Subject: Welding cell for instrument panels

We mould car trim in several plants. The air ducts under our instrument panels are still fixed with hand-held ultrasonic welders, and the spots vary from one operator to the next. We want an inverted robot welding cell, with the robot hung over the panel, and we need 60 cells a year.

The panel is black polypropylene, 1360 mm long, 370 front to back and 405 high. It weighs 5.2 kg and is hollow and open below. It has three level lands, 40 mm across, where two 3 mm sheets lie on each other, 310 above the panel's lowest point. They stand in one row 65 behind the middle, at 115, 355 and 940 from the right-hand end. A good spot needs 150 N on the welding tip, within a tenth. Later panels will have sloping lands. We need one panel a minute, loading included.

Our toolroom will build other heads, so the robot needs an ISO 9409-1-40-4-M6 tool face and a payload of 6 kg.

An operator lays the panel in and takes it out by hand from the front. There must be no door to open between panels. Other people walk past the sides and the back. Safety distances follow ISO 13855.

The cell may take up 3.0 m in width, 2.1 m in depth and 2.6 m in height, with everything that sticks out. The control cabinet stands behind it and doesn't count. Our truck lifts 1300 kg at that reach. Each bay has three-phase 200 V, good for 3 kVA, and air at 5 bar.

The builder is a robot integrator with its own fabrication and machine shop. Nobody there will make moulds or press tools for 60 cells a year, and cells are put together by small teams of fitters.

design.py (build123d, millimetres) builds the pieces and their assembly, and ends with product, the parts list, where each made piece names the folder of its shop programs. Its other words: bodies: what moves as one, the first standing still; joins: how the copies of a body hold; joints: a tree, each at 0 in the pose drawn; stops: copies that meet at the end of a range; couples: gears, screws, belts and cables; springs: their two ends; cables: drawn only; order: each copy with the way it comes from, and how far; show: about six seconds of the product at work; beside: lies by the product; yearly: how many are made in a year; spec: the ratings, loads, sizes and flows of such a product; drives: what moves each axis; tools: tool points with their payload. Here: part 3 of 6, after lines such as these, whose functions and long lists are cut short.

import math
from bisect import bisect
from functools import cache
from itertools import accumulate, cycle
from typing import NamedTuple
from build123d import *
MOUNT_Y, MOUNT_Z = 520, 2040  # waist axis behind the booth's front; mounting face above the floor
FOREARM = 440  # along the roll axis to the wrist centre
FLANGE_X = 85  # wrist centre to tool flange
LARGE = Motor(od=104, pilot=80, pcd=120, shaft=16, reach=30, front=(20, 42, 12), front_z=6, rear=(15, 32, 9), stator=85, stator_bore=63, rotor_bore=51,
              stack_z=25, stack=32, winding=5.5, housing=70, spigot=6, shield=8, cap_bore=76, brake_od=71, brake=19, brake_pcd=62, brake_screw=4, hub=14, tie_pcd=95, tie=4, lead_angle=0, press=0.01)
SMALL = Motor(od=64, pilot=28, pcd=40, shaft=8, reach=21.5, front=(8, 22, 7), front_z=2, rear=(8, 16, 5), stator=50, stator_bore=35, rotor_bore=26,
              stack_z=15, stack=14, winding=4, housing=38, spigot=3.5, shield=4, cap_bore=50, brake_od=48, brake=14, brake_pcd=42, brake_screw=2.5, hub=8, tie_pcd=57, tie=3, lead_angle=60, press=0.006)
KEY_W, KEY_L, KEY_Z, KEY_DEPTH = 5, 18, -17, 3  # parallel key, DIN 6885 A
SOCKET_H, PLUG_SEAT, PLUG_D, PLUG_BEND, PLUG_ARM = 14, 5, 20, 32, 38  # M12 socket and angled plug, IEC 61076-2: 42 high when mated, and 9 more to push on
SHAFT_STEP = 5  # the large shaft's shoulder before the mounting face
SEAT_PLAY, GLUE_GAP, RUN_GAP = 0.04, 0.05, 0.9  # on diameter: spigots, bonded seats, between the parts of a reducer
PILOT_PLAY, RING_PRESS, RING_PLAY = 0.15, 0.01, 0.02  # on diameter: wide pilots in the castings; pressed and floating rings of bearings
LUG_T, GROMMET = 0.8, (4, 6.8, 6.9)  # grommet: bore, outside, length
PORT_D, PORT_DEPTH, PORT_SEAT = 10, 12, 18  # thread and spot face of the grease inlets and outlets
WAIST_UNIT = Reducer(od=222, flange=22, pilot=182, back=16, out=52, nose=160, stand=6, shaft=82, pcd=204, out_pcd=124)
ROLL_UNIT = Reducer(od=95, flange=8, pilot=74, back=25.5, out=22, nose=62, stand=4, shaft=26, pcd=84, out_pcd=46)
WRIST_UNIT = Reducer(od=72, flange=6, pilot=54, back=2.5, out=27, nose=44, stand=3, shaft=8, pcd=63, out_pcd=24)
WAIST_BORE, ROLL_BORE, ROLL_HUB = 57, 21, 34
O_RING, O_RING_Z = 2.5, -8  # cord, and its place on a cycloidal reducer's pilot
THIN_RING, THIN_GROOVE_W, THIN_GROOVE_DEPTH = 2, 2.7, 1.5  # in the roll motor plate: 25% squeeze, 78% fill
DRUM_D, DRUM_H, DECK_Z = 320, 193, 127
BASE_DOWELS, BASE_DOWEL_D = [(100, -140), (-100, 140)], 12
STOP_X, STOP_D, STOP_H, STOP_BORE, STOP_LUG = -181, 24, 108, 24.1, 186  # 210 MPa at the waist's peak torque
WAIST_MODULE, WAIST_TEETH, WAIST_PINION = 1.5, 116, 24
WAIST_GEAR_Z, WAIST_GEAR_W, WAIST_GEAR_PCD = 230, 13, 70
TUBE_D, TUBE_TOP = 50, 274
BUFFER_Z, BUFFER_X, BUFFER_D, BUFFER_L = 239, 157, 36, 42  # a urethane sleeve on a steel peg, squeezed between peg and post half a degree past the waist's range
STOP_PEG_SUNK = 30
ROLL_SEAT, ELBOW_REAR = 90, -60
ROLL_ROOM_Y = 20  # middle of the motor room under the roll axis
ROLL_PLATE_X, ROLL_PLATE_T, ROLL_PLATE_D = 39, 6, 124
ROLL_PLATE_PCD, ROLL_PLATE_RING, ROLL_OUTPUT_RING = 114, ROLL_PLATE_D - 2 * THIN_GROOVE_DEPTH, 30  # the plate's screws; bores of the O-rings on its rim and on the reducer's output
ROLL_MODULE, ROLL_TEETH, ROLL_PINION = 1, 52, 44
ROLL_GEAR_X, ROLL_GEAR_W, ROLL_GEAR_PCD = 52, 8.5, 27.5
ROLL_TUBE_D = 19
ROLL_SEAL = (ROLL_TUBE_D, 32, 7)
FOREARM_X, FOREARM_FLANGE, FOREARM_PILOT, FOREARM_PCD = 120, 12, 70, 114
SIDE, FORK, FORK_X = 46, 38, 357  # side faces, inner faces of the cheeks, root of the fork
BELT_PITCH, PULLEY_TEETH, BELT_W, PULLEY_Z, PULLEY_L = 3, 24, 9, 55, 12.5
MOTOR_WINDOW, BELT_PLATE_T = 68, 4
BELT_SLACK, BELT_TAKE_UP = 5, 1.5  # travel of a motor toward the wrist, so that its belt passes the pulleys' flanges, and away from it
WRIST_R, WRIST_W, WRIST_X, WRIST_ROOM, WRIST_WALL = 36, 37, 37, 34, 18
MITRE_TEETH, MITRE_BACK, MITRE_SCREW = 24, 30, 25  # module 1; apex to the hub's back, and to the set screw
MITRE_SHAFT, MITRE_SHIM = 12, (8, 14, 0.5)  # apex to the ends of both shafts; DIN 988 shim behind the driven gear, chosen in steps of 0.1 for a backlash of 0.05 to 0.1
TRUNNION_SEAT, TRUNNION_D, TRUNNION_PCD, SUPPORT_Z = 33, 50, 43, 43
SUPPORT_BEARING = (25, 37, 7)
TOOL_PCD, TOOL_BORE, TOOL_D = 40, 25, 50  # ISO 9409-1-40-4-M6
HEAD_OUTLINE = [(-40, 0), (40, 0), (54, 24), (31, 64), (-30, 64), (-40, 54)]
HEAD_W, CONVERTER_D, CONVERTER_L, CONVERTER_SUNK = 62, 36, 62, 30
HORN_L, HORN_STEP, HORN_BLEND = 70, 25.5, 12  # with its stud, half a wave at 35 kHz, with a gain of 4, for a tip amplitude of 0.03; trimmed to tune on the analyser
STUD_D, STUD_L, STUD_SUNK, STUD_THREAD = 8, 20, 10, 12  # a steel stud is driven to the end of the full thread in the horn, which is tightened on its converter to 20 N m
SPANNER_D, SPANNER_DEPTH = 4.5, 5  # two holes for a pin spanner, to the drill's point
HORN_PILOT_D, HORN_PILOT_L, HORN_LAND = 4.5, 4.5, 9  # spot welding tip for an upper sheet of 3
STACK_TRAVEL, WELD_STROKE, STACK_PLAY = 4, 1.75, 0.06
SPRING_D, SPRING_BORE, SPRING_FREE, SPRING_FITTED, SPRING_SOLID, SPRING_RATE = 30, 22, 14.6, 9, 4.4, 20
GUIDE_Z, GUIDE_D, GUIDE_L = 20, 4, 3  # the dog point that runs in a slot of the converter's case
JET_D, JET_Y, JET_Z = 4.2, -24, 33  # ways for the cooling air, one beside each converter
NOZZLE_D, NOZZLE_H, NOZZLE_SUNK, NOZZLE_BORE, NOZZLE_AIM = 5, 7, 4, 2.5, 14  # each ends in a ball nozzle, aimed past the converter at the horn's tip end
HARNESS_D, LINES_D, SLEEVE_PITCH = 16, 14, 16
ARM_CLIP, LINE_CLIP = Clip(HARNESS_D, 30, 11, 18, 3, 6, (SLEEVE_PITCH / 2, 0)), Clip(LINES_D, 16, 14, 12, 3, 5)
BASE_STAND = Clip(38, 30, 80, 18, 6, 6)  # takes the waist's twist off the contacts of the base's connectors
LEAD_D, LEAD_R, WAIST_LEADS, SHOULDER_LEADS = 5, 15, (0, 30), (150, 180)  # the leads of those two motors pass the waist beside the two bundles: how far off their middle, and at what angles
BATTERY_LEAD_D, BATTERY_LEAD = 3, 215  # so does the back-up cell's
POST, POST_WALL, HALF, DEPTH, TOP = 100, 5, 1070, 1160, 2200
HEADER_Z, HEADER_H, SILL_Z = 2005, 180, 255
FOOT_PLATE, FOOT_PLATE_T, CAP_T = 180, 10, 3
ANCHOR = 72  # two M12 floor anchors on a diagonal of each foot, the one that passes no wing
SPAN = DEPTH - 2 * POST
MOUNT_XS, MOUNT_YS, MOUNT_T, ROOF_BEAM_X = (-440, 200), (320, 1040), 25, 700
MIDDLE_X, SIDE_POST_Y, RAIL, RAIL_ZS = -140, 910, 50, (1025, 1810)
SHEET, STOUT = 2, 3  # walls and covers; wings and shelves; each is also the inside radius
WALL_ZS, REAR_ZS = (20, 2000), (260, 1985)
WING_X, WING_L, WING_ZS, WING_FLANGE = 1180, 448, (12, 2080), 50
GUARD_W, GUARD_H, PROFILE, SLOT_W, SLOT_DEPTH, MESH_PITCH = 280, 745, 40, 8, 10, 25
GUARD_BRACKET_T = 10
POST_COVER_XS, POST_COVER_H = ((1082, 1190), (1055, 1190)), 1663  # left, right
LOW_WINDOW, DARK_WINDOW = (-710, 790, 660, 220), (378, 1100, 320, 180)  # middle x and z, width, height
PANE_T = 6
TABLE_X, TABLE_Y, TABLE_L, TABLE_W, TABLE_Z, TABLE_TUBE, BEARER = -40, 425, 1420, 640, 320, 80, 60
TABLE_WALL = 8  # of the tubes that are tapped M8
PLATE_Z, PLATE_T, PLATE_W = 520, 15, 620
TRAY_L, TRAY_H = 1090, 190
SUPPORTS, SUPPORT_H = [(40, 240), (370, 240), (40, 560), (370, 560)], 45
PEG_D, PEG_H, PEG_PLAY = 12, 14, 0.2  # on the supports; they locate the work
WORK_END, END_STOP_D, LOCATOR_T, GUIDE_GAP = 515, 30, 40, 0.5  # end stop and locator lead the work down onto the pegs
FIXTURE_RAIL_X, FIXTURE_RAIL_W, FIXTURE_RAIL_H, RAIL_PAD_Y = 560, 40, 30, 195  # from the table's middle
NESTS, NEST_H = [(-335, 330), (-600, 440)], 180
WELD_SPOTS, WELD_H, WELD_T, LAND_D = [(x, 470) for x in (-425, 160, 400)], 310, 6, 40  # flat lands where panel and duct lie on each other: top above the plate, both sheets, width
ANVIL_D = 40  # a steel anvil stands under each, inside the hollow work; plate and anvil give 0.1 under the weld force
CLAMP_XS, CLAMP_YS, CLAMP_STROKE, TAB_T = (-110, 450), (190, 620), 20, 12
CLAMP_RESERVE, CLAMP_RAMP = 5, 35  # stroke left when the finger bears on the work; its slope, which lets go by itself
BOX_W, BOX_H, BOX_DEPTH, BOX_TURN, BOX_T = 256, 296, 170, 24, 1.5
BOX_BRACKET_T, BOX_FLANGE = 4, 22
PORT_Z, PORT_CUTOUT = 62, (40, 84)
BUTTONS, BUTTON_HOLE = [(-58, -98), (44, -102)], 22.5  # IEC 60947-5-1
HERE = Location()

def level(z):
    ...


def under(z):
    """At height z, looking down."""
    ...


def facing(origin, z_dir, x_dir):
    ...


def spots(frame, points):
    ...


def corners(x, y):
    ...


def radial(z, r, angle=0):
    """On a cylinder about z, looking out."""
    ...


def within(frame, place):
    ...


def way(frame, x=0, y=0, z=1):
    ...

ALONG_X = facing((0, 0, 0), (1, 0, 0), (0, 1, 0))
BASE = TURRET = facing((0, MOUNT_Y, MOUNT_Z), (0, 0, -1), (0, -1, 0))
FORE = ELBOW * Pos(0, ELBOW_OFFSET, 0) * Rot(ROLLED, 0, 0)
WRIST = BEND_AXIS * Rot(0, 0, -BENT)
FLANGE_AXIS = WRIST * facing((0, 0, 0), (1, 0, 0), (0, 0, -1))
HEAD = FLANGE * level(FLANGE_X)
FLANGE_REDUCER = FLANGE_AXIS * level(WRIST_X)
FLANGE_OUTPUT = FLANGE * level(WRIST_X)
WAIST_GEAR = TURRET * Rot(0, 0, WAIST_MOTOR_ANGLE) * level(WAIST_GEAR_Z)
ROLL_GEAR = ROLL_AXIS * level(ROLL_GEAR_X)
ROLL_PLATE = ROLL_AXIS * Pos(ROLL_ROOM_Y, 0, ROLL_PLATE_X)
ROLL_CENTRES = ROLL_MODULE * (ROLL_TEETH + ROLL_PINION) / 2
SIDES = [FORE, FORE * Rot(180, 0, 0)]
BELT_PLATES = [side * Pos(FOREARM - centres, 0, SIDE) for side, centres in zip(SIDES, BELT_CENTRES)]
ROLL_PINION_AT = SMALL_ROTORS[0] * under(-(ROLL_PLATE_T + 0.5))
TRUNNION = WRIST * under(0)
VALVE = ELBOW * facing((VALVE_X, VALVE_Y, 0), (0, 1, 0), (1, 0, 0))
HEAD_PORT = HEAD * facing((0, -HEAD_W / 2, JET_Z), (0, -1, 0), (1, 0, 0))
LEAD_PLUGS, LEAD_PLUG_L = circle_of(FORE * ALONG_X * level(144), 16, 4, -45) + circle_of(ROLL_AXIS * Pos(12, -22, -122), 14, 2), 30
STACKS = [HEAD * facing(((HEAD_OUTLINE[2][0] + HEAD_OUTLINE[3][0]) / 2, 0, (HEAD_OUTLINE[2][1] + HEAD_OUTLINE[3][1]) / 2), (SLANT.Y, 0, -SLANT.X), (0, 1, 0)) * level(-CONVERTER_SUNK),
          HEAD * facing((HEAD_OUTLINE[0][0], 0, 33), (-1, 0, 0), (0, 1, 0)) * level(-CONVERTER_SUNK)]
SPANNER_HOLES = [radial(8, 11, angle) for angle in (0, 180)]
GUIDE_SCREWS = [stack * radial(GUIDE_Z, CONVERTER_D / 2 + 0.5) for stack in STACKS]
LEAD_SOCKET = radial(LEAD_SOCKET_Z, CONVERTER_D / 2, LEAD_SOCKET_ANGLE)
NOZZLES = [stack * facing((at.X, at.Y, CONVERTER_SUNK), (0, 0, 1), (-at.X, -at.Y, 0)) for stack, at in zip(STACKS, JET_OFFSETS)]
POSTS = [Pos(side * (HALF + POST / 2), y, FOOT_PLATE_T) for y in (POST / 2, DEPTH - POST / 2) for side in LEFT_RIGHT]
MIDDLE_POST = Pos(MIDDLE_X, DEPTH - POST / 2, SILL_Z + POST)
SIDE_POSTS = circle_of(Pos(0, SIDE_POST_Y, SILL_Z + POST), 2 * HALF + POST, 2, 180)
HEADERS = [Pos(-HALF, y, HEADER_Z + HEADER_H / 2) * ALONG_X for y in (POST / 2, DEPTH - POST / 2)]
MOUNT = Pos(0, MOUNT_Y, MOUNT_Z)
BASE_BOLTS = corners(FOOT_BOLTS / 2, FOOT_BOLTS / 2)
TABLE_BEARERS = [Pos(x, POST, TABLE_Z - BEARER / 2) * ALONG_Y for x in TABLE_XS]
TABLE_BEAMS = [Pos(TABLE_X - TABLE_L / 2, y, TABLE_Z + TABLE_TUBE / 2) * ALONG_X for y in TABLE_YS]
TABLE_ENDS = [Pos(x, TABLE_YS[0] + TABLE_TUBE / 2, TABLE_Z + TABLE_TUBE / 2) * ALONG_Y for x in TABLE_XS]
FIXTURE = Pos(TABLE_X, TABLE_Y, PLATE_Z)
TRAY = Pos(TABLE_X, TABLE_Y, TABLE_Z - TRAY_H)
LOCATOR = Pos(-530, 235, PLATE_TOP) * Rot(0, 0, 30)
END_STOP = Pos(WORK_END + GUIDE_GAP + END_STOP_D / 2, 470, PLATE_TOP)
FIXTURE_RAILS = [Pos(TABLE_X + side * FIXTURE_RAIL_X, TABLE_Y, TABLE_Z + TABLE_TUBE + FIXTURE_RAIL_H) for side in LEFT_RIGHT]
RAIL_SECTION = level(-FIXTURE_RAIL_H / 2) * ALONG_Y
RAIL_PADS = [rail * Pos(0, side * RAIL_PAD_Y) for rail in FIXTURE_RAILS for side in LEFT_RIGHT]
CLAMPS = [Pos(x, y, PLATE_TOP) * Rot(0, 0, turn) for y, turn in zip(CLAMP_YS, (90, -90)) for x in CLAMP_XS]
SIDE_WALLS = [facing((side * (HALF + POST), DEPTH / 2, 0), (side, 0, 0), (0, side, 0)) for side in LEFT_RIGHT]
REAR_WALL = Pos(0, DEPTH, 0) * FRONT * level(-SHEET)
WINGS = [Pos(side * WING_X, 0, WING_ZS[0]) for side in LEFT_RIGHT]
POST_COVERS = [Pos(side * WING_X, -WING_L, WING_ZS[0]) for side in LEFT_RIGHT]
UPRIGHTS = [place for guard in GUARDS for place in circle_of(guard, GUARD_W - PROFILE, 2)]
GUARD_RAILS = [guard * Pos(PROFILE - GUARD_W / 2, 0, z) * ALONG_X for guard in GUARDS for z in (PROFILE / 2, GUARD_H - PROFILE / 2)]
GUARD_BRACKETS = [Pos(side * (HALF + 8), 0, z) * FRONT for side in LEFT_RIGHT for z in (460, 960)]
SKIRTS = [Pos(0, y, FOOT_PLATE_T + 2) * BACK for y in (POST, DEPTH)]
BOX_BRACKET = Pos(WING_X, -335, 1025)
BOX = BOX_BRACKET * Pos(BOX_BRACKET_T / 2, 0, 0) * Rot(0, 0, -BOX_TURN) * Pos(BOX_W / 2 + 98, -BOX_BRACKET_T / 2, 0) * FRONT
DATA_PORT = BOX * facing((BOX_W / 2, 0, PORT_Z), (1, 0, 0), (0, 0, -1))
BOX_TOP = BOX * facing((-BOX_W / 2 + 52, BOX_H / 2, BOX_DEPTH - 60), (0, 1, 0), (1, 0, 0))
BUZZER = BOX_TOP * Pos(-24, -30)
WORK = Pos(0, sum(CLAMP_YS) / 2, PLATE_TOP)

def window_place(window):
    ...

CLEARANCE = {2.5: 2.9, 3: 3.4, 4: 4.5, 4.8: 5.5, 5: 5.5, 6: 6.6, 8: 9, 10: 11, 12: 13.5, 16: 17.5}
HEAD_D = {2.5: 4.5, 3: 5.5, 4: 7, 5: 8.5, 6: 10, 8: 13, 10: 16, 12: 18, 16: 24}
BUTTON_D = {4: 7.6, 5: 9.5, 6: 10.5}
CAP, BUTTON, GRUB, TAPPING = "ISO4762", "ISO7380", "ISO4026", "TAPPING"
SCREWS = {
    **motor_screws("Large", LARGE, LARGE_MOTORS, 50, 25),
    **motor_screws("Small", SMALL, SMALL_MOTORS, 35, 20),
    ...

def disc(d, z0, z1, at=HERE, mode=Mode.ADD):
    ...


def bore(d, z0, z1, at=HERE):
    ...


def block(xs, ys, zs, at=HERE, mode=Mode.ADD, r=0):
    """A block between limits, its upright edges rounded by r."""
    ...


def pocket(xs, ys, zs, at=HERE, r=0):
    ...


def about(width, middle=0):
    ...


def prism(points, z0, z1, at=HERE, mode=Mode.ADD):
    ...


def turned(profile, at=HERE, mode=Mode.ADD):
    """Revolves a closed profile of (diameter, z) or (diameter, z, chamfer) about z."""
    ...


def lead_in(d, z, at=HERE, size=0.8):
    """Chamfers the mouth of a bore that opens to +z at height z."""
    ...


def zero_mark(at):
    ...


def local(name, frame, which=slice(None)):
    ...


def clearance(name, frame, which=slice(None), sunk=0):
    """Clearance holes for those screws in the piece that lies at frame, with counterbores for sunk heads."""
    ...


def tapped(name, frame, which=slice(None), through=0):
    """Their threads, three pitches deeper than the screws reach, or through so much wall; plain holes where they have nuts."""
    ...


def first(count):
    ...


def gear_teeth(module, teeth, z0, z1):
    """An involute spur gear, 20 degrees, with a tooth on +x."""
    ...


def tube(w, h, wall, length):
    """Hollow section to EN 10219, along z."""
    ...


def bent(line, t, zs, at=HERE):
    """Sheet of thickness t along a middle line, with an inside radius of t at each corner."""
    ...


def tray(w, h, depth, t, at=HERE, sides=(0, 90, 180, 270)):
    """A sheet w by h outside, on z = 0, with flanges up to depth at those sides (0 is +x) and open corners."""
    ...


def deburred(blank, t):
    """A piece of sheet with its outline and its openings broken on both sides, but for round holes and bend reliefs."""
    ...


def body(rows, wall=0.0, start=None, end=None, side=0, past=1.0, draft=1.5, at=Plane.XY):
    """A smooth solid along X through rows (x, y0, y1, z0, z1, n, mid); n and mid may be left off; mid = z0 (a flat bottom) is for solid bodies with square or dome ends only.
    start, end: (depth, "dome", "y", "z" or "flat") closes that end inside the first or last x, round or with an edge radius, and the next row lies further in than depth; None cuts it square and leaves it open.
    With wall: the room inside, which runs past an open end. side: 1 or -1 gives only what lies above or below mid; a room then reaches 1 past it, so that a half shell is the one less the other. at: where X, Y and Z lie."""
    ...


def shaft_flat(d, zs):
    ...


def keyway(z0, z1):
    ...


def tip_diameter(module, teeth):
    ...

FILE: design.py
def waist_gear_blank():
    tip = tip_diameter(WAIST_MODULE, WAIST_TEETH)
    with BuildPart() as gear:
        turned([(WAIST_BORE, 2), (WAIST_UNIT.shaft, 2), (WAIST_UNIT.shaft, 0, 0.5), (tip, 0), (tip, WAIST_GEAR_W), (tip - 24, WAIST_GEAR_W), (tip - 34, 8), (WAIST_BORE, 8)])
        clearance("Waist gear screw", WAIST_GEAR)
    return gear.part


def make_waist_gear():
    with BuildPart() as gear:
        add(waist_gear_blank())
        gear_teeth(WAIST_MODULE, WAIST_TEETH, -1, WAIST_GEAR_W + 1)
    return gear.part


PINION_Z, PINION_W = -LARGE.reach - 1, 15


def waist_pinion_blank():
    tip = tip_diameter(WAIST_MODULE, WAIST_PINION)
    with BuildPart() as pinion:
        turned([(LARGE.shaft, PINION_Z), (tip, PINION_Z), (tip, PINION_Z + PINION_W), (28, PINION_Z + PINION_W), (28, -SHAFT_STEP, 0.5), (LARGE.shaft, -SHAFT_STEP, 0.4)])
    return pinion.part


def make_waist_pinion():
    with BuildPart() as pinion:
        add(waist_pinion_blank())
        gear_teeth(WAIST_MODULE, WAIST_PINION, PINION_Z - 1, 0)
        keyway(PINION_Z, -SHAFT_STEP)
    return pinion.part


def roll_gear_blank():
    tip = tip_diameter(ROLL_MODULE, ROLL_TEETH)
    with BuildPart() as gear:
        turned([(ROLL_BORE, 0), (tip, 0), (tip, ROLL_GEAR_W), (ROLL_HUB, ROLL_GEAR_W, 0.3), (ROLL_HUB, ROLL_GEAR_W - 2), (ROLL_BORE, ROLL_GEAR_W - 2)])
        clearance("Roll gear screw", ROLL_GEAR)
    return gear.part


def make_roll_gear():
    with BuildPart() as gear:
        add(roll_gear_blank())
        gear_teeth(ROLL_MODULE, ROLL_TEETH, -1, ROLL_GEAR_W + 1)
    return gear.part


ROLL_PINION_HUB, ROLL_PINION_L = 6, 15


def roll_pinion_blank():
    tip = tip_diameter(ROLL_MODULE, ROLL_PINION)
    with BuildPart() as pinion:
        turned([(SMALL.shaft, 0, 0.3), (17, 0), (17, ROLL_PINION_HUB), (tip, ROLL_PINION_HUB), (tip, ROLL_PINION_L), (SMALL.shaft, ROLL_PINION_L)])
        bore(3, 2, -5, local("Roll pinion screw", ROLL_PINION_AT))
    return pinion.part


def make_roll_pinion():
    with BuildPart() as pinion:
        add(roll_pinion_blank())
        gear_teeth(ROLL_MODULE, ROLL_PINION, -1, ROLL_PINION_L + 1)
    return pinion.part


def cable_tube(d, bore_d, length, tip):
    """Bonded in up to its collar, which lies under z = 0. A lip seal runs on it: its track is hardened and ground, and its end has the 20 degree lead-in of DIN 3760."""
    cone = round((d - tip) / 2 / math.tan(math.radians(20)))
    with BuildPart() as sleeve:
        turned([(bore_d, -3, 0.8), (d + 3, -3), (d + 3, 0), (d - GLUE_GAP, 0), (d - GLUE_GAP, length - cone), (tip, length), (bore_d, length, 0.6)])
    return sleeve.part


WAIST_TUBE_L, ROLL_TUBE_L = TUBE_TOP - DECK_Z, FOREARM_X + 7 - ROLL_PLATE_X


def make_waist_tube():
    return cable_tube(TUBE_D, TUBE_D - 8, WAIST_TUBE_L, 46.4)


def make_roll_tube():
    return cable_tube(ROLL_TUBE_D, ROLL_TUBE_D - 5, ROLL_TUBE_L, 16.8)


def stop_pin(length):
    with BuildPart() as post:
        turned([(0, -18), (10, -18, 1), (10, -3), (7.6, -3), (7.6, 0), (STOP_D, 0, 0.5), (STOP_D, length, 1), (0, length)])
        bore(6.5, -STOP_D, STOP_D, radial(length - 7, 0))  # for a tommy bar
    return post.part


def make_waist_stop():
    return stop_pin(STOP_H)


def make_stop_peg():
    return stop_pin(STOP_PEG_SUNK + BUFFER_L)


ROLL_MOTOR_SEAT, PLATE_GROOVE = Pos(ROLL_CENTRES - ROLL_ROOM_Y, 0), about(THIN_GROOVE_W, ROLL_PLATE_T / 2)


def roll_plate_blank():
    with BuildPart() as plate:
        disc(ROLL_PLATE_D - PILOT_PLAY, 0, ROLL_PLATE_T)
        chamfer(plate.edges().group_by(Axis.Z)[-1], 0.5)
    return plate.part


def make_roll_motor_plate():
    """The rear wall of the roll's gear room, with an O-ring on its rim and one round the motor's pilot."""
    near, far = PLATE_GROOVE
    with BuildPart() as plate:
        add(roll_plate_blank())
        turned([(ROLL_PLATE_RING, near), (ROLL_PLATE_D, near), (ROLL_PLATE_D, far), (ROLL_PLATE_RING, far)], mode=Mode.SUBTRACT)
        bore(SMALL.pilot, 0, ROLL_PLATE_T, ROLL_MOTOR_SEAT)
        bore(SMALL.pilot + 2 * THIN_GROOVE_W, 0, THIN_GROOVE_DEPTH, ROLL_MOTOR_SEAT)
        bore(ROLL_TUBE_D, 0, ROLL_PLATE_T, Pos(-ROLL_ROOM_Y, 0))
        clearance("Roll motor screw", ROLL_PLATE)
        clearance("Roll plate screw", ROLL_PLATE)
    return plate.part


def make_forearm_flange():
    skirt, face, spigot, seal = ROLL_SEAT + 2, ROLL_SEAT + ROLL_UNIT.out, FOREARM_PILOT - SEAT_PLAY, FOREARM_X + 4 - ROLL_SEAL[2]
    with BuildPart() as flange:
        turned([(ROLL_UNIT.od + 4, skirt), (130, skirt, 1.5), (130, FOREARM_X, 0.5), (spigot, FOREARM_X), (spigot, FOREARM_X + 4, 0.5), (ROLL_SEAL[1], FOREARM_X + 4, 0.8),
                (ROLL_SEAL[1], seal), (ROLL_UNIT.shaft, seal), (ROLL_UNIT.shaft, face), (ROLL_UNIT.nose, face), (ROLL_UNIT.nose, face - 3, 0.5), (ROLL_UNIT.od + 4, face - 3)])
        clearance("Roll output screw", FORE * ALONG_X)
        tapped("Forearm screw", FORE * ALONG_X)
        zero_mark(radial(skirt + 6, 65, 90))
    return flange.part


def make_belt_motor_plate():
    with BuildPart() as plate:
        block(about(104, -2), about(68), (0, BELT_PLATE_T), r=6)
        bore(SMALL.pilot + 0.4, 0, BELT_PLATE_T)
        clearance("Belt motor screw", BELT_PLATES[0], first(4))
        with BuildSketch():  # the plate slides to tension the belt
            with Locations(*[place.position for place in local("Belt plate screw", BELT_PLATES[0] * level(BELT_PLATE_T), first(4))]), Locations(((BELT_TAKE_UP - BELT_SLACK) / 2, 0)):
                SlotCenterToCenter(BELT_SLACK + BELT_TAKE_UP, CLEARANCE[4])
        extrude(amount=BELT_PLATE_T, mode=Mode.SUBTRACT)
    return plate.part


WRIST_CORNER, WRIST_RECESS = 12, WRIST_UNIT.pilot + 2


def make_wrist_housing():
    face, nose = SIDE + WRIST_UNIT.flange - WRIST_UNIT.out, within(WRIST, FLANGE_AXIS)
    with BuildPart() as housing:
        with BuildSketch(Plane.XY.offset(-WRIST_W)):
            Circle(WRIST_R)
            Rectangle(WRIST_X, 2 * WRIST_R, align=(Align.MIN, Align.CENTER))
        extrude(amount=2 * WRIST_W)
        block(about(2 * WRIST_W), about(2 * WRIST_R + 2), (-WRIST_R - 1, WRIST_X), nose, Mode.INTERSECT, WRIST_CORNER)
        bore(WRIST_RECESS, WRIST_W, face + 2.5)
        bore(WRIST_UNIT.nose, WRIST_W, face)
        lead_in(WRIST_UNIT.nose, face + 2.5, size=0.5)
        bore(TRUNNION_D + 1, -WRIST_W, -TRUNNION_SEAT)
        bore(WRIST_ROOM, -WRIST_W, WRIST_WALL)
        lead_in(WRIST_ROOM, TRUNNION_SEAT, under(0), 0.5)
        bore(WRIST_UNIT.pilot, WRIST_X, WRIST_X - 3, nose)
        lead_in(WRIST_UNIT.pilot, WRIST_X, nose, 0.5)
        bore(30, WRIST_X, 0, nose)
        clearance("Bend output screw", WRIST)
        tapped("Trunnion screw", WRIST)
        tapped("Nose screw", WRIST)
        zero_mark(radial(WRIST_W - WRIST_CORNER - 2, WRIST_R, 90))
    return housing.part


def make_wrist_trunnion():
    seat, width, through = SMALL.rear[1] - RING_PRESS, SMALL.rear[2], SMALL.rear[1] - 2
    spigot, back, journal = WRIST_ROOM - SEAT_PLAY, TRUNNION_SEAT + 6, SUPPORT_BEARING[0] + RING_PRESS
    with BuildPart() as trunnion:
        turned([(seat, MITRE_BACK, 0.3), (spigot, MITRE_BACK, 0.5), (spigot, TRUNNION_SEAT), (TRUNNION_D, TRUNNION_SEAT), (TRUNNION_D, back, 0.5), (SUPPORT_BEARING[0] + 3, back),
                (SUPPORT_BEARING[0] + 3, SUPPORT_Z), (journal, SUPPORT_Z), (journal, PULLEY_Z, 0.5), (seat, PULLEY_Z, 0.3), (seat, PULLEY_Z - width),
                (through, PULLEY_Z - width), (through, MITRE_BACK + width), (seat, MITRE_BACK + width)])
        clearance("Trunnion screw", TRUNNION)
    return trunnion.part


def make_bearing_cap():
    """The bearing floats in it: the reducer in the other cheek locates the wrist."""
    seat, floor = SUPPORT_BEARING[1] + RING_PLAY, SUPPORT_Z + SUPPORT_BEARING[2] + 0.5
    spigot, top = WRIST_UNIT.pilot - SEAT_PLAY, SIDE + WRIST_UNIT.flange
    with BuildPart() as cap:
        turned([(seat, SUPPORT_Z, 0.5), (spigot, SUPPORT_Z, 0.5), (spigot, SIDE), (WRIST_UNIT.od, SIDE), (WRIST_UNIT.od, top, 0.5), (33, top), (33, floor), (seat, floor)])
        clearance("Cheek screw", SIDES[1] * Pos(FOREARM, 0))
    return cap.part


CROSS_SHAFT_D = SMALL.shaft - SEAT_PLAY


def make_cross_shaft():
    start, end = MITRE_SHAFT, PULLEY_Z + PULLEY_L
    with BuildPart() as shaft:
        turned([(0, start), (CROSS_SHAFT_D, start, 0.5), (CROSS_SHAFT_D, end, 0.5), (0, end)])
        shaft_flat(SMALL.shaft, (start, MITRE_BACK - 1))
        shaft_flat(SMALL.shaft, (PULLEY_Z + 1, end))
    return shaft.part


def make_nose_ring():
    back, step, end = WRIST_UNIT.flange, WRIST_UNIT.out - WRIST_UNIT.stand + 0.5, WRIST_UNIT.out + 10
    with BuildPart() as ring:
        turned([(WRIST_UNIT.pilot + 0.1, back, 0.5), (WRIST_UNIT.od, back), (WRIST_UNIT.od, end, 0.8), (TOOL_D + 1, end), (TOOL_D + 1, step), (WRIST_UNIT.pilot + 0.1, step)])
        clearance("Nose screw", FLANGE_REDUCER, sunk=end)
        zero_mark(Pos(-TOOL_D / 2 - 4, 0, end))
    return ring.part


def make_tool_flange():
    back, face = WRIST_UNIT.out - 2.5, FLANGE_X - WRIST_X
    with BuildPart() as flange:
        turned([(0, WRIST_UNIT.out), (WRIST_UNIT.nose, WRIST_UNIT.out), (WRIST_UNIT.nose, back, 0.4), (TOOL_D, back), (TOOL_D, face, 0.8), (TOOL_BORE, face, 0.5), (TOOL_BORE, face - 6), (0, face - 6)])
        clearance("Flange screw", FLANGE_OUTPUT, sunk=face)
        tapped("Head screw", FLANGE_OUTPUT)
        bore(6, face, face - 7, Pos(TOOL_PCD / 2, 0))
        zero_mark(radial(face - 7, TOOL_D / 2, 180))
    return flange.part


def mitre_gear():
    """Module 1, with the apex of its cones at the origin."""
    r, slant = MITRE_TEETH / 2, math.sqrt(0.5)
    flank = [(-1.6, 0.95), (-0.5, 0.84), (0, 0.72), (0.5, 0.55), (1, 0.31)]  # height over the pitch cone, half thickness
    heel = [Vector(r + h * slant, side * w, r - h * slant) for side, row in ((1, flank), (-1, flank[::-1])) for h, w in row]
    tooth = Solid.make_loft([Wire.make_polygon([p * scale for p in heel]) for scale in (0.7, 1)], ruled=True)
    root_d, root_z = 2 * (r - 1.25 * slant), r + 1.25 * slant
    with BuildPart() as gear:
        turned([(SMALL.shaft, 0.7 * root_z), (0.7 * root_d, 0.7 * root_z), (root_d, root_z), (18, root_z + root_d / 2 - 9), (18, MITRE_BACK - 1), (10.5, MITRE_BACK - 1), (10.5, MITRE_BACK), (SMALL.shaft, MITRE_BACK)])
        with PolarLocations(0, MITRE_TEETH):
            add(tooth)
        bore(4, 0, 10, radial(MITRE_SCREW, 0))
    return gear.part


PULLEY_R = PULLEY_TEETH * BELT_PITCH / (2 * math.pi)  # pitch radius


def timing_pulley():
    outer = PULLEY_R - 0.38
    with BuildPart() as pulley:
        disc(2 * outer, 1.7, PULLEY_L - 1.2)
        with Locations(level(PULLEY_L / 2)), PolarLocations(outer, PULLEY_TEETH, 180 / PULLEY_TEETH):
            Box(2.56, 2, PULLEY_L, mode=Mode.SUBTRACT)
        disc(26, 0.5, 1.7)
        disc(26, PULLEY_L - 1.2, PULLEY_L)
        disc(10.5, 0, 0.5)
        bore(SMALL.shaft, 0, PULLEY_L)
        bore(3, 0, 14, radial(PULLEY_L / 2, 0))
    return pulley.part


def timing_belt(teeth):
    """Round two like pulleys, the first at the origin."""
    run, turn = (teeth - PULLEY_TEETH) * BELT_PITCH / 2, math.pi * PULLEY_R

    def spot(s, h):
        far, s = divmod(s, run + turn)
        x, y = (s, PULLEY_R + h) if s < run else (run + (PULLEY_R + h) * math.sin((s - run) / PULLEY_R), (PULLEY_R + h) * math.cos((s - run) / PULLEY_R))
        return (run - x, -y) if far else (x, y)

    with BuildPart() as belt:
        with BuildSketch(Plane.XY.offset(-BELT_W / 2)), Locations((run / 2, 0)):
            SlotCenterToCenter(run, 2 * PULLEY_R + 1.6)
        extrude(amount=BELT_W)
        prism([spot((k + 0.5) * BELT_PITCH + s, h) for k in range(teeth) for s, h in ((-1, -0.38), (-0.55, -1.5), (0.55, -1.5), (1, -0.38))], -BELT_W, BELT_W, mode=Mode.SUBTRACT)
    return belt.part


# ---------------------------------------------------------------- welding head
def make_welding_head():
    with BuildPart() as head:
        prism(HEAD_OUTLINE, -HEAD_W / 2, HEAD_W / 2, Location(Plane.XZ))
        fillet(head.edges().filter_by(Axis.Y), 4)
        disc(TOOL_BORE - SEAT_PLAY, 0, -4)
        bore(CONVERTER_D, -STACK_TRAVEL, CONVERTER_SUNK + 1, [within(HEAD, stack) for stack in STACKS])
        bore(SPRING_D + 1, -SPRING_FITTED, 0, [within(HEAD, stack) for stack in STACKS])
        clearance("Head screw", HEAD, sunk=70)
        bore(6, 0, 7, Pos(TOOL_PCD / 2, 0))
        bore(6, -2, HEAD_W / 2, [within(HEAD, place) for place in GUIDE_SCREWS])
        tapped("Line clip screw", HEAD, slice(2, 3))
        tapped("Earth screw", HEAD, slice(1, 2))
        bore(5, 0, -10, within(HEAD, HEAD_PORT))
        bore(JET_D, 0, 50, [facing((0, JET_Y, JET_Z), way(within(HEAD, stack)), (0, 1, 0)) for stack in STACKS])
        bore(NOZZLE_D, 1, -NOZZLE_SUNK - 2, [within(HEAD, nozzle) for nozzle in NOZZLES])
    return head.part


def converter():
    case = CONVERTER_D - STACK_PLAY
    with BuildPart() as can:
        turned([(0, 0), (case, 0, 1), (case, CONVERTER_L - 11), (24, CONVERTER_L - 4), (24, CONVERTER_L), (8, CONVERTER_L), (8, CONVERTER_L - 14), (0, CONVERTER_L - 14)])
        disc(10, -2, 6, LEAD_SOCKET)
        with BuildSketch(Plane(radial(GUIDE_Z + STACK_TRAVEL / 2 + 0.1, CONVERTER_D / 2))):
            SlotCenterToCenter(STACK_TRAVEL + 0.2, GUIDE_D + 0.04)
        extrude(amount=-GUIDE_L, mode=Mode.SUBTRACT)
    return can.part


def jet_nozzle():
    with BuildPart() as nozzle:
        disc(NOZZLE_D, -NOZZLE_SUNK, 0)
        hexagon(8, 0, NOZZLE_H)
        with Locations(level(NOZZLE_H)):
            Sphere(3.2)
        bore(NOZZLE_BORE + 0.5, -NOZZLE_SUNK, NOZZLE_H)
        bore(NOZZLE_BORE, -0.5, 4, level(NOZZLE_H) * Rot(0, NOZZLE_AIM, 0))
    return nozzle.part


def guide_screw():
    with BuildPart() as part:
        turned([(0, -GUIDE_L), (GUIDE_D, -GUIDE_L), (GUIDE_D, 0), (6, 0, 0.6), (6, 12 - GUIDE_L, 0.5), (0, 12 - GUIDE_L)])
        with BuildSketch(Plane.XY.offset(12 - GUIDE_L)):
            RegularPolygon(1.5, 6, major_radius=False)
        extrude(amount=-3, mode=Mode.SUBTRACT)
    return part.part


def weld_spring():
    return ring(SPRING_BORE, SPRING_D, SPRING_FITTED)


def make_horn():
    """The pilot on its tip pierces the upper sheet and half of the lower, and the land round it forms the spot."""
    neck, land = HORN_STEP + math.sqrt(HORN_BLEND ** 2 - (HORN_BLEND - 5.5) ** 2), HORN_L - HORN_PILOT_L
    with BuildPart() as horn:
        turned([(0, STUD_THREAD), (STUD_D, STUD_THREAD), (STUD_D, 0), (22, 0), (22, neck), (11, neck), (11, land - 4), (HORN_LAND, land), (HORN_PILOT_D, land), (HORN_PILOT_D, HORN_L, 0.6), (0, HORN_L)])
        with Locations(level(neck)):
            Torus(5.5 + HORN_BLEND, HORN_BLEND, mode=Mode.SUBTRACT)
        for at in SPANNER_HOLES:
            turned([(0, -SPANNER_DEPTH), (SPANNER_D, 0.3 * SPANNER_D - SPANNER_DEPTH), (SPANNER_D, 1), (0, 1)], at, Mode.SUBTRACT)
    return horn.part


# ---------------------------------------------------------------- standard parts
@cache
def screw(kind, d, length):
    key = {CAP: 0.8 * d, BUTTON: 0.62 * d, GRUB: d / 2, TAPPING: 2.6}[kind]
    head = {CAP: lambda: [(HEAD_D[d], 0), (HEAD_D[d], d, d / 10), (0, d)], GRUB: lambda: [(0, 0)],
            BUTTON: lambda: [(BUTTON_D[d], 0), (BUTTON_D[d], 0.1 * d), (1.4 * d, 0.38 * d), (0.8 * d, 0.55 * d), (0, 0.55 * d)],
            TAPPING: lambda: [(9.1, 0), (9.1, 2.3), (6.1, 4), (0, 4)]}[kind]()
    tip = [(1, -length), (d, 0.8 * d - length)] if kind == TAPPING else [(d, -length, min(0.12 * d, 0.6))]
    with BuildPart() as part:
        turned([(0, -length), *tip, (d, 0), *head])
        with BuildSketch(Plane.XY.offset(head[-1][1])):
            RegularPolygon(key / 2, 6, major_radius=False)
        extrude(amount=-0.45 * d, mode=Mode.SUBTRACT)
    return part.part


def ring(inner, outer, width):
    with BuildPart() as part:
        turned([(inner, 0), (outer, 0), (outer, width), (inner, width)])
    return part.part


def raceway(bearing, play=0):
    """The inner ring's groove, in which the balls hold the outer ring."""
    d, outside, width = bearing
    land, floor = (d + share * (outside - d) + 2 * play for share in (0.32, 0.2))
    near, far = about(width / 2 - 2 * play, width / 2)
    return land, [(land, near), (floor, near), (floor, far), (land, far)]


def inner_ring(bearing):
    (d, _, width), (land, groove) = bearing, raceway(bearing)
    with BuildPart() as part:
        turned([(d, 0), (land, 0), *groove, (land, width), (d, width)])
    return part.part


def outer_ring(bearing):
    """With balls, cage and seals in one"""
    (d, outside, width), (land, balls) = bearing, raceway(bearing, 0.05)
    seal = d + 0.7 * (outside - d)
    with BuildPart() as part:
        turned([(land, 0.3), (seal, 0.3), (seal, 0), (outside, 0), (outside, width), (seal, width), (seal, width - 0.3), (land, width - 0.3), *balls[::-1]])
    return part.part


def pin(d, length, edge):
    with BuildPart() as part:
        turned([(0, 0), (d, 0, edge), (d, length, edge), (0, length)])
    return part.part


def shaft_seal(d, outside, w):
    """DIN 3760 A; the lip looks to +z."""
    h = outside - d
    case = [(0.93, 0), (1, 0.1), (1, 0.9), (0.93, 1), (0.76, 1), (0.72, 0.28)]
    lip = [(0.3, 0.28), (0.25, 0.42), (0.36, 0.8), (0.23, 0.95), (0, 0.72), (0.205, 0.28), (0.22, 0)]
    with BuildPart() as seal:
        turned([(d + a * h, b * w) for a, b in case] + [(d + 2 * a * w, b * w) for a, b in lip])
    return seal.part


def o_ring(ring_bore, cord=O_RING):
    with BuildPart() as seal:
        Torus((ring_bore + cord) / 2, cord / 2)
    return seal.part


def lead_plug(d):
    """Plug and socket, mated."""
    with BuildPart() as plug:
        turned([(0, 4), (4.2, 4), (4.2, 0), (d, 0, 1), (d, LEAD_PLUG_L, 1), (4.2, LEAD_PLUG_L), (4.2, LEAD_PLUG_L - 4), (0, LEAD_PLUG_L - 4)])
    return plug.part


def parallel_key():
    with BuildPart() as key:
        with BuildSketch():
            SlotOverall(KEY_L, KEY_W)
        extrude(amount=KEY_W)
    return key.part


def hexagon(across, z0, z1):
    with BuildSketch(Plane.XY.offset(z0)) as outline:
        RegularPolygon(across / 2, 6, major_radius=False)
    extrude(outline.sketch, z1 - z0)


def fitting(thread, sunk, across, d, length, way_d=0):
    """A plug, socket or gland: its thread under z = 0, a hexagon, and a round body with a way through it."""
    with BuildPart() as part:
        disc(thread, -sunk, 0)
        hexagon(across, 0, 4)
        turned([(0, 4), (d, 4), (d, length, d / 12), (0, length)])
        if way_d:
            bore(way_d, -sunk, length)
    return part.part


def drain_plug():
    with BuildPart() as plug:
        turned([(0, -8), (PORT_D, -8, 0.8), (PORT_D, 2), (0, 2)])
        hexagon(7, 2, 8)
    return plug.part


def motor_socket():
    return fitting(12, 5, 15, 12, SOCKET_H)


def motor_plug():
    """Coupling nut, angled body and gland in one"""
    body_d, nut, top = PLUG_D - 2, PLUG_SEAT + 14, PLUG_BEND + PLUG_D / 2
    with BuildPart() as plug:
        turned([(0, SOCKET_H), (12, SOCKET_H), (12, PLUG_SEAT), (PLUG_D, PLUG_SEAT, 1), (PLUG_D, nut), (body_d, nut), (body_d, top, 3), (0, top)])
        turned([(0, 0), (16, 0), (16, PLUG_ARM - 12), (body_d, PLUG_ARM - 12), (body_d, PLUG_ARM, 3), (0, PLUG_ARM)], level(PLUG_BEND) * ALONG_X)
    return plug.part


def thin_nut(thread, across):
    with BuildPart() as nut:
        hexagon(across, 0, 5)
        bore(thread, 0, 5)
    return nut.part


def lock_nut():
    with BuildPart() as nut:
        hexagon(8, 0, 4.7)
        turned([(0, 4.7), (7.5, 4.7), (6.4, 6.2), (0, 6.2)])
        bore(5, 0, 7)
    return nut.part


def ring_lug():
    with BuildPart() as lug:
        disc(8, 0, LUG_T)
        block((0, 8), about(4), (0, LUG_T))
        block((6.5, 14), about(4.6), (0, 4.6), r=1)  # crimp
        bore(4.3, 0, LUG_T)
    return lug.part


def clip_eye(clip):
    for feature, rim in ((disc, 5), (bore, 0)):
        for d, aside, height in clip.eyes:
            feature(d + rim, *about(clip.width), Pos(0, aside, height) * ALONG_X)
    bore(CLEARANCE[clip.screw], 0, clip.foot)


def harness_clip():
    with BuildPart() as clip:
        block(about(ARM_CLIP.width), (-ARM_CLIP.width / 2, ARM_CLIP.aside + SLEEVE_PITCH / 2), (0, ARM_CLIP.foot))
        clip_eye(ARM_CLIP)
    return clip.part


def raised_clip(clip):
    """Its eye stands clear of the casting round its seat."""
    d, aside, height = min(clip.eyes, key=lambda eye: eye[2])
    w, r, head = clip.width / 2, d / 2 + 1, HEAD_D[clip.screw] / 2 + 0.5
    with BuildPart() as stand:
        prism([(-w, 0), (w, 0), (w + 1, 3.5), (aside, height - r), (aside - r, height), (head, clip.foot), (-w, clip.foot)], -w, w, ALONG_X)
        clip_eye(clip)
    return stand.part


def clamp_insert():
    """Slit rubber, with a hole for each of the two bundles and for each single lead."""
    leads = [(LEAD_D, LEAD_R, angle) for angle in WAIST_LEADS + SHOULDER_LEADS] + [(BATTERY_LEAD_D, LEAD_R, BATTERY_LEAD)]
    with BuildPart() as insert:
        disc(BASE_STAND.bore, *about(BASE_STAND.width))
        for d, r, angle in [(HARNESS_D, SLEEVE_PITCH / 2, 270), (LINES_D, SLEEVE_PITCH / 2, 90), *leads]:
            bore(d, *about(BASE_STAND.width), Rot(0, 0, angle) * Pos(r, 0))
    return insert.part


def air_valve():
    with BuildPart() as valve:
        block(about(84), about(50), (0, 38), r=3)
        block((-66, -38), about(44), (12, 44), r=3)  # coil
        disc(12, 0, 12, [facing((42, y, 20), (1, 0, 0), (0, 1, 0)) for y in (-12, 12)])
        clearance("Valve screw", VALVE)
    return valve.part


# ---------------------------------------------------------------- the booth's frame
def member(w, h, wall, length, at=HERE, holes=()):
    """A sawn tube, tapped for those of the screws that meet it."""
    with BuildPart() as part:
        tube(w, h, wall, length)
        for name in holes:
            tapped(name, at, through=wall)
    return part.part


POST_L = TOP - FOOT_PLATE_T - CAP_T
BEARER_H = HEADER_Z + HEADER_H - MOUNT_Z - MOUNT_T


def make_left_front_post():
    return member(POST, POST, POST_WALL, POST_L, POSTS[0], ("Side wall screw", "Wing bolt", "Guard bracket screw", "Skirt screw", "Inner curtain screw", "Work lamp screw"))


def make_right_front_post():
    with BuildPart() as post:
        add(mirror(make_left_front_post(), Plane.YZ, mode=Mode.PRIVATE))
    return post.part


def make_left_rear_post():
    return member(POST, POST, POST_WALL, POST_L, POSTS[2], ("Side wall screw", "Rear wall screw", "Skirt screw"))


def make_right_rear_post():
    with BuildPart() as post:
        add(mirror(make_left_rear_post(), Plane.YZ, mode=Mode.PRIVATE))
    return post.part


def make_middle_post():
    return member(POST, POST, POST_WALL, HEADER_Z - SILL_Z - POST, MIDDLE_POST, ("Rear wall screw", "Camera screw"))

def make_side_post():
    return member(POST, POST, POST_WALL, HEADER_Z - SILL_Z - POST, SIDE_POSTS[0], ["Inner curtain screw"])


def make_front_header():
    return member(POST, HEADER_H, POST_WALL, 2 * HALF, HEADERS[0], ("Signal bracket screw", "Roof box screw", "Earth screw"))


def make_rear_header():
    return member(POST, HEADER_H, POST_WALL, 2 * HALF)


def make_sill():
    return member(POST, POST, POST_WALL, 2 * HALF)


def make_cross_rail():
    return member(POST, POST, POST_WALL, SPAN)


def make_robot_bearer():
    with BuildPart() as bearer:
        tube(POST, BEARER_H, POST_WALL, SPAN)
        run_outs = spots(within(PLACES["Robot bearer"][1], BASE) * level(-MOUNT_T), BASE_BOLTS + BASE_DOWELS)
        bore(CLEARANCE[SCREWS["Base bolt"].d], 1, -POST_WALL - 1, run_outs)  # for the tap and the reamer that pass the mounting plate
    return bearer.part


def make_table_bearer():
    return member(BEARER, BEARER, TABLE_WALL, SPAN, TABLE_BEARERS[0], ["Subframe bolt"])


def make_rear_rail():
    return member(RAIL, RAIL, 3, HALF + MIDDLE_X - POST / 2)


def make_foot_plate():
    with BuildPart() as plate:
        block(about(FOOT_PLATE), about(FOOT_PLATE), (0, FOOT_PLATE_T), r=10)
        bore(14, 0, FOOT_PLATE_T, spots(HERE, [(-ANCHOR, ANCHOR), (ANCHOR, -ANCHOR)]))
        bore(14, 0, FOOT_PLATE_T)  # vents the post
    return plate.part


def make_post_cap():
    with BuildPart() as cap:
        block(about(POST - 4), about(POST - 4), (0, CAP_T), r=8)
    return cap.part


def mounting_plate_blank():
    with BuildPart() as plate:
        block(MOUNT_XS, [y - MOUNT_Y for y in MOUNT_YS], (0, MOUNT_T), r=10)
        tapped("Base bolt", MOUNT, through=MOUNT_T)
        bore(BASE_DOWEL_D, 0, -MOUNT_T, spots(within(MOUNT, BASE), BASE_DOWELS))
    return plate.part


def make_mounting_plate():
    return deburred(mounting_plate_blank(), MOUNT_T)


# ---------------------------------------------------------------- walls, wings and guards
def side_wall_blank():
    with BuildPart() as wall:
        block(about(DEPTH - 20), WALL_ZS, (0, SHEET), r=3)
        clearance("Side wall screw", SIDE_WALLS[0])
    return wall.part


def make_side_wall():
    return deburred(side_wall_blank(), SHEET)


def rear_wall(side):
    window, *fixings = (LOW_WINDOW, "Window screw") if side < 0 else (DARK_WINDOW, "Window frame screw", "Air unit screw", "Wall holder screw")
    with BuildPart() as wall:
        block((MIDDLE_X + 2 * side, (HALF + POST - 10) * side), REAR_ZS, (0, SHEET), r=3)
        pocket(about(window[2], window[0]), about(window[3], window[1]), (0, SHEET), r=4)
        clearance("Rear wall screw", REAR_WALL)
        for name in fixings:
            tapped(name, REAR_WALL, through=SHEET)
    return wall.part


def make_left_rear_wall():
    return deburred(rear_wall(-1), SHEET)


def make_right_rear_wall():
    return deburred(rear_wall(1), SHEET)


def pane(window, t, at, fixing, opening=False):
    with BuildPart() as part:
        block(about(window[2] + 44), about(window[3] + 48), (0, t), r=4)
        if opening:
            pocket(about(window[2] - 8), about(window[3] - 8), (0, t), r=4)
        clearance(fixing, at)
    return part.part


LOW_PANE, DARK_PANE = window_place(LOW_WINDOW) * level(-SHEET - PANE_T), window_place(DARK_WINDOW)


def make_low_window():
    return pane(LOW_WINDOW, PANE_T, LOW_PANE, "Window screw")


def make_dark_window():
    return pane(DARK_WINDOW, PANE_T, DARK_PANE, "Window frame screw")


def window_frame_blank():
    return pane(DARK_WINDOW, STOUT, DARK_PANE * level(PANE_T), "Window frame screw", opening=True)


def make_window_frame():
    return deburred(window_frame_blank(), STOUT)


def wing(side):
    height, at = WING_ZS[1] - WING_ZS[0], WINGS[side > 0]
    with BuildPart() as panel:
        tray(WING_L, height, WING_FLANGE, STOUT, facing((0, -WING_L / 2, height / 2), (-side, 0, 0), (0, -side, 0)), sides=(0, 90, 180))
        clearance("Wing bolt", at)
        for name in ("Post cover screw", "Outer curtain screw", "Box bracket screw", "Shelf screw", "Scanner screw", "Conduit clamp screw"):
            tapped(name, at, through=SHEET + STOUT)
    return panel.part


def make_left_wing():
    return deburred(wing(-1), STOUT)


def make_right_wing():
    return deburred(wing(1), STOUT)


def post_cover(side):
    """Shields the light curtain at the front of a wing."""
    (inner, outer), at = [side * (x - WING_X) for x in POST_COVER_XS[side > 0]], POST_COVERS[side > 0]
    with BuildPart() as cover:
        bent([(inner, 30), (inner, -SHEET / 2), (outer, -SHEET / 2), (outer, 30)], SHEET, (0, POST_COVER_H))
        clearance("Post cover screw", at)
        tapped("Shelf screw", at, through=SHEET)
    return cover.part


def make_left_post_cover():
    return deburred(post_cover(-1), SHEET)


def make_right_post_cover():
    return deburred(post_cover(1), SHEET)


def guard_profile(length):
    block(about(PROFILE), about(PROFILE), (0, length), r=3)
    for angle in (0, 90, 180, 270):
        pocket((PROFILE / 2 - SLOT_DEPTH, PROFILE), about(SLOT_W), (0, length), Rot(0, 0, angle))


def make_guard_upright():
    with BuildPart() as upright:
        guard_profile(GUARD_H)
        clearance("Guard joint screw", UPRIGHTS[1], first(2), sunk=SLOT_DEPTH)
        tapped("Guard bracket screw", UPRIGHTS[1], through=PROFILE)
    return upright.part


def make_guard_rail():
    with BuildPart() as rail:
        guard_profile(GUARD_W - 2 * PROFILE)
        tapped("Guard joint screw", GUARD_RAILS[0])
    return rail.part


def make_guard_bracket():
    with BuildPart() as bracket:
        block(about(84), about(36), (0, GUARD_BRACKET_T), r=8)
        clearance("Guard bracket screw", GUARD_BRACKETS[0], first(2))
    return bracket.part


def mesh(w, h, pitch, rim_w, rim_h):
    """Wire of 3 mm on a square pitch, inside a rim; drawn flat."""
    columns, rows = int((w - 2 * rim_w) // pitch), int((h - 2 * rim_h) // pitch)
    cell = Wire.make_rect(pitch - 3, pitch - 3)
    cells = [Pos((i - (columns - 1) / 2) * pitch, h / 2 + (k - (rows - 1) / 2) * pitch) * cell for i in range(columns) for k in range(rows)]
    return Face(Pos(0, h / 2) * Wire.make_rect(w, h), cells)


def guard_mesh():
    w, h = GUARD_W - 2 * PROFILE + 2 * SLOT_DEPTH, GUARD_H - 2 * PROFILE + 2 * SLOT_DEPTH
    with BuildPart() as panel:
        extrude(level(-1.5) * mesh(w - 0.4, h - 0.4, MESH_PITCH, 8, 8), 3, dir=(0, 0, 1))
        for x in (-w / 2 + 4.2, w / 2 - 4.2):  # edging strips fill the slots
            block(about(8, x), (0, h - 0.4), about(SLOT_W - 0.2))
    return panel.part


def skirt_mesh():
    with BuildPart() as panel:
        extrude(mesh(2 * HALF + 120, SILL_Z - 18, 30, 40, 8), 3, dir=(0, 0, 1))
        clearance("Skirt screw", SKIRTS[0], first(4))
    return panel.part


# ---------------------------------------------------------------- the fixture
def make_table_beam():
    return member(TABLE_TUBE, TABLE_TUBE, TABLE_WALL, TABLE_L, TABLE_BEAMS[0], ("Fixture bolt", "Tray screw", "Rail screw"))


def make_table_cap():
    with BuildPart() as cap:
        block(about(TABLE_TUBE - 4), about(TABLE_TUBE - 4), (0, CAP_T), r=14)
    return cap.part


def make_table_end():
    with BuildPart() as end:
        tube(TABLE_TUBE, TABLE_TUBE, POST_WALL, TABLE_W - 2 * TABLE_TUBE)
        clearance("Subframe bolt", TABLE_ENDS[0], first(2), sunk=TABLE_TUBE)
    return end.part


def scrap_tray_blank():
    wall, lip, top = TABLE_W / 2 - TABLE_TUBE - 5, TABLE_W / 2 - 15, TRAY_H - SHEET / 2
    with BuildPart() as pan:
        bent([(-lip, top), (-wall, top), (-wall, SHEET / 2), (wall, SHEET / 2), (wall, top), (lip, top)], SHEET, about(TRAY_L), ALONG_X)
        clearance("Tray screw", TRAY)
    return pan.part


def make_scrap_tray():
    return deburred(scrap_tray_blank(), SHEET)


def make_fixture_post():
    height = PLATE_Z - TABLE_Z - TABLE_TUBE
    with BuildPart() as post:
        turned([(CLEARANCE[10], 0), (58, 0, 1), (58, 10), (48, 10), (48, height, 1), (CLEARANCE[10], height)])
    return post.part


def fixture_plate_blank():
    with BuildPart() as plate:
        block(about(TABLE_L), about(PLATE_W), (0, PLATE_T), r=8)
        for name in ("Fixture bolt", "Support screw", "Nest screw", "Pad screw"):
            clearance(name, FIXTURE)
        for name in ("Clamp screw", "Plate holder screw"):
            tapped(name, FIXTURE, through=PLATE_T)
    return plate.part


def make_fixture_plate():
    return deburred(fixture_plate_blank(), PLATE_T)


def make_fixture_rail():
    with BuildPart() as rail:
        block(about(FIXTURE_RAIL_W), about(FIXTURE_RAIL_H), about(PLATE_W))
        clearance("Rail screw", FIXTURE_RAILS[0] * RAIL_SECTION, first(2))
    return rail.part


def make_rail_pad():
    height = PLATE_Z - RAIL_PADS[0].position.Z
    with BuildPart() as pad:
        turned([(0, 0), (70, 0, 4), (70, height, 1), (0, height)])
        tapped("Pad screw", RAIL_PADS[0], first(1))
    return pad.part


def pillar(d, height, edge, *peg):
    with BuildPart() as post:
        turned([(0, 0), (d, 0, 0.5), (d, height, edge), *peg, (0, peg[-1][1] if peg else height)])
        tapped("Support screw", END_STOP, slice(-1, None))
    return post.part


def make_support():
    return pillar(40, SUPPORT_H, 2, (PEG_D, SUPPORT_H), (PEG_D, SUPPORT_H + PEG_H - 8), (PEG_D - 7, SUPPORT_H + PEG_H))


def make_end_stop():
    return pillar(END_STOP_D, 235, 8)


def make_anvil():
    return pillar(ANVIL_D, WELD_H - WELD_T, 6)


def nest(w, t, height, shoulder):
    with BuildPart() as part:
        prism([(-w / 2, 0), (w / 2, 0), (w / 2, height - shoulder), (w / 2 - shoulder / 2, height), (shoulder / 2 - w / 2, height), (-w / 2, height - shoulder)], -t / 2, t / 2, Location(Plane.XZ))
        tapped("Nest screw", LOCATOR, slice(-2, None))
    return part.part


def make_nest():
    return nest(70, 40, NEST_H, 30)


def make_locator():
    return nest(140, LOCATOR_T, 135, 10)


CLAMP_AXIS = level(26) * ALONG_X


def on_ramp(x):
    """Where the finger's slope lies on that of the work's tab."""
    return x, TAB_T + (x - 36) * math.tan(math.radians(CLAMP_RAMP))


def clamp_cylinder():
    with BuildPart() as cylinder:
        block((-60, 0), about(64), (0, 6), r=3)
        block((-60, 0), about(38), (0, 46), r=3)
        bore(25, -20 - CLAMP_STROKE, CLAMP_RESERVE - 10, CLAMP_AXIS)
        bore(12, -10, 0, CLAMP_AXIS)
        clearance("Clamp screw", CLAMPS[0], first(2))
    return cylinder.part


def clamp_finger():
    with BuildPart() as finger:
        disc(24.9, -20, -10, CLAMP_AXIS)
        disc(11.9, -10, 24, CLAMP_AXIS)
        prism([(22, on_ramp(38)[1]), on_ramp(38), on_ramp(48), (48, 34), (22, 34)], -15, 15, Location(Plane.XZ))
    return finger.part


PANEL_ROWS = [(-200, -165, 120, 55, 150, 4), (-70, -175, 160, 50, 200, 4), (50, -182, 180, 48, 320, 4), (300, -185, 185, 46, 325, 4), (420, -185, 182, 46, 315, 3.6), (WORK_END, -175, 172, 50, 262, 3.2)]
BROW_ROWS = [(-775, -130, 30, 262, 318, 5), (-690, -140, 90, 215, 324, 4.5), (-450, -150, 140, 184, 330, 4), (-200, -160, 170, 182, 340, 3.5), (110, -160, 165, 170, 336, 3.5)]


def workpiece():
    """The instrument panel that is welded."""
    with BuildPart() as panel:
        add(body(PANEL_ROWS, end=(45, "flat")))
        add(body(BROW_ROWS))
        prism([(-440, 230), (-375, 20), (-345, 20), (-385, 230)], 110, 140, Location(Plane.XZ))
        for xs, zs in (((-840, -765), (258, 292)), ((-785, -700), (218, 240))):  # forked lugs at its tip
            block(xs, zs, (50, 62), Location(Plane.XZ), r=6)
            bore(10, 50, 62, Location(Plane.XZ) * Pos(xs[0] + 20, sum(zs) / 2))
        for x, w, top in ((-205, 90, 405), (-85, 100, 380), (300, 80, 385), (150, 24, 365)):  # ducts and lugs
            block(about(w, x), (-70, 10), (290, top), r=10)
        for points, height in ((SUPPORTS, SUPPORT_H), (NESTS, NEST_H)):
            for x, y in points:
                block(about(44, x), about(36, y - WORK.position.Y), (height, height + 70))
        # its datums: a hole and a slot for the front pegs, room for the rear ones, and a lug behind the locator
        hole = PEG_D + PEG_PLAY
        for (x, y), length, width in zip(SUPPORTS, (hole + 8, hole, hole + 8, hole + 8), (hole, hole, hole + 4, hole + 4)):
            at, zs = Pos(x, y - WORK.position.Y, SUPPORT_H), (0, PEG_H + 2)
            pocket(about(length), about(width), zs, at, r=3) if length > width else bore(width, *zs, at)
        block(about(24, 45), about(10, LOCATOR_T / 2 + GUIDE_GAP + 5), (110, 265), within(WORK, LOCATOR))
        for clamp in CLAMPS:
            prism([(30, 0), (72, 0), (72, 110), (54, 110), on_ramp(54), on_ramp(36), (30, TAB_T)], -20, 20, within(WORK, clamp) * Location(Plane.XZ))
        lands = spots(Pos(0, -WORK.position.Y, WELD_H), WELD_SPOTS)
        bore(LAND_D, 0, 40, lands)
        bore(HORN_PILOT_D + 1, 0, -HORN_PILOT_L, lands)
        bore(ANVIL_D + 20, -WELD_T, -WELD_H, lands)
    return panel.part


# ---------------------------------------------------------------- control box, lamps and switches
def box_bracket_blank():
    t, turn = BOX_BRACKET_T, math.radians(BOX_TURN)
    with BuildPart() as bracket:
        bent([(t / 2, 85), (t / 2, 0), (t / 2 + 345 * math.cos(turn), -345 * math.sin(turn))], t, about(220))
        clearance("Box bracket screw", BOX_BRACKET)
        tapped("Box screw", BOX_BRACKET, through=t)
    return bracket.part


def make_box_bracket():
    return deburred(box_bracket_blank(), BOX_BRACKET_T)


BOX_OUTLET = BOX * facing((0, -BOX_H / 2, 50), (0, -1, 0), (1, 0, 0))


def control_box_blank():
    """Back and sides; the back runs on as two mounting flanges."""
    with BuildPart() as box:
        side = (BOX_W - BOX_T) / 2
        bent([(-side, BOX_DEPTH), (-side, BOX_T / 2), (side, BOX_T / 2), (side, BOX_DEPTH)], BOX_T, about(BOX_H), Location(Plane.XZ))
        block(about(BOX_W - 8 * BOX_T), about(BOX_H + 2 * BOX_FLANGE), (0, BOX_T), r=8)
        with BuildSketch(), Locations(*corners(BOX_W / 2 - 22, (BOX_H + BOX_FLANGE) / 2)):
            SlotOverall(14, 8)
        extrude(amount=BOX_T, mode=Mode.SUBTRACT)
        clearance("Box screw", BOX)
        for name in ("Relay screw", "Latch screw", "Port screw"):
            tapped(name, BOX, through=BOX_T)
        pocket(*map(about, PORT_CUTOUT), (1, -BOX_T - 1), within(BOX, DATA_PORT), r=3)
    return box.part


def make_control_box():
    return deburred(control_box_blank(), BOX_T)


BOX_ENDS = [BOX * facing((0, y, 0), (0, -1, 0), (1, 0, 0)) for y in (BOX_H / 2, BOX_T - BOX_H / 2)]


def box_end(at, *openings):
    """Welded in all round, and ground flush at the rim."""
    with BuildPart() as end:
        block(about(BOX_W - 2 * BOX_T), (BOX_T, BOX_DEPTH), (0, BOX_T))
        fillet(end.edges().filter_by(Axis.Z).group_by(Axis.Y)[0], BOX_T)
        bore(BUTTON_HOLE, 1, -3, [within(at, place) for place in openings])
    return end.part


def make_box_top():
    return box_end(BOX_ENDS[0], BOX_TOP, BUZZER)


def make_box_floor():
    return box_end(BOX_ENDS[1], BOX_OUTLET)
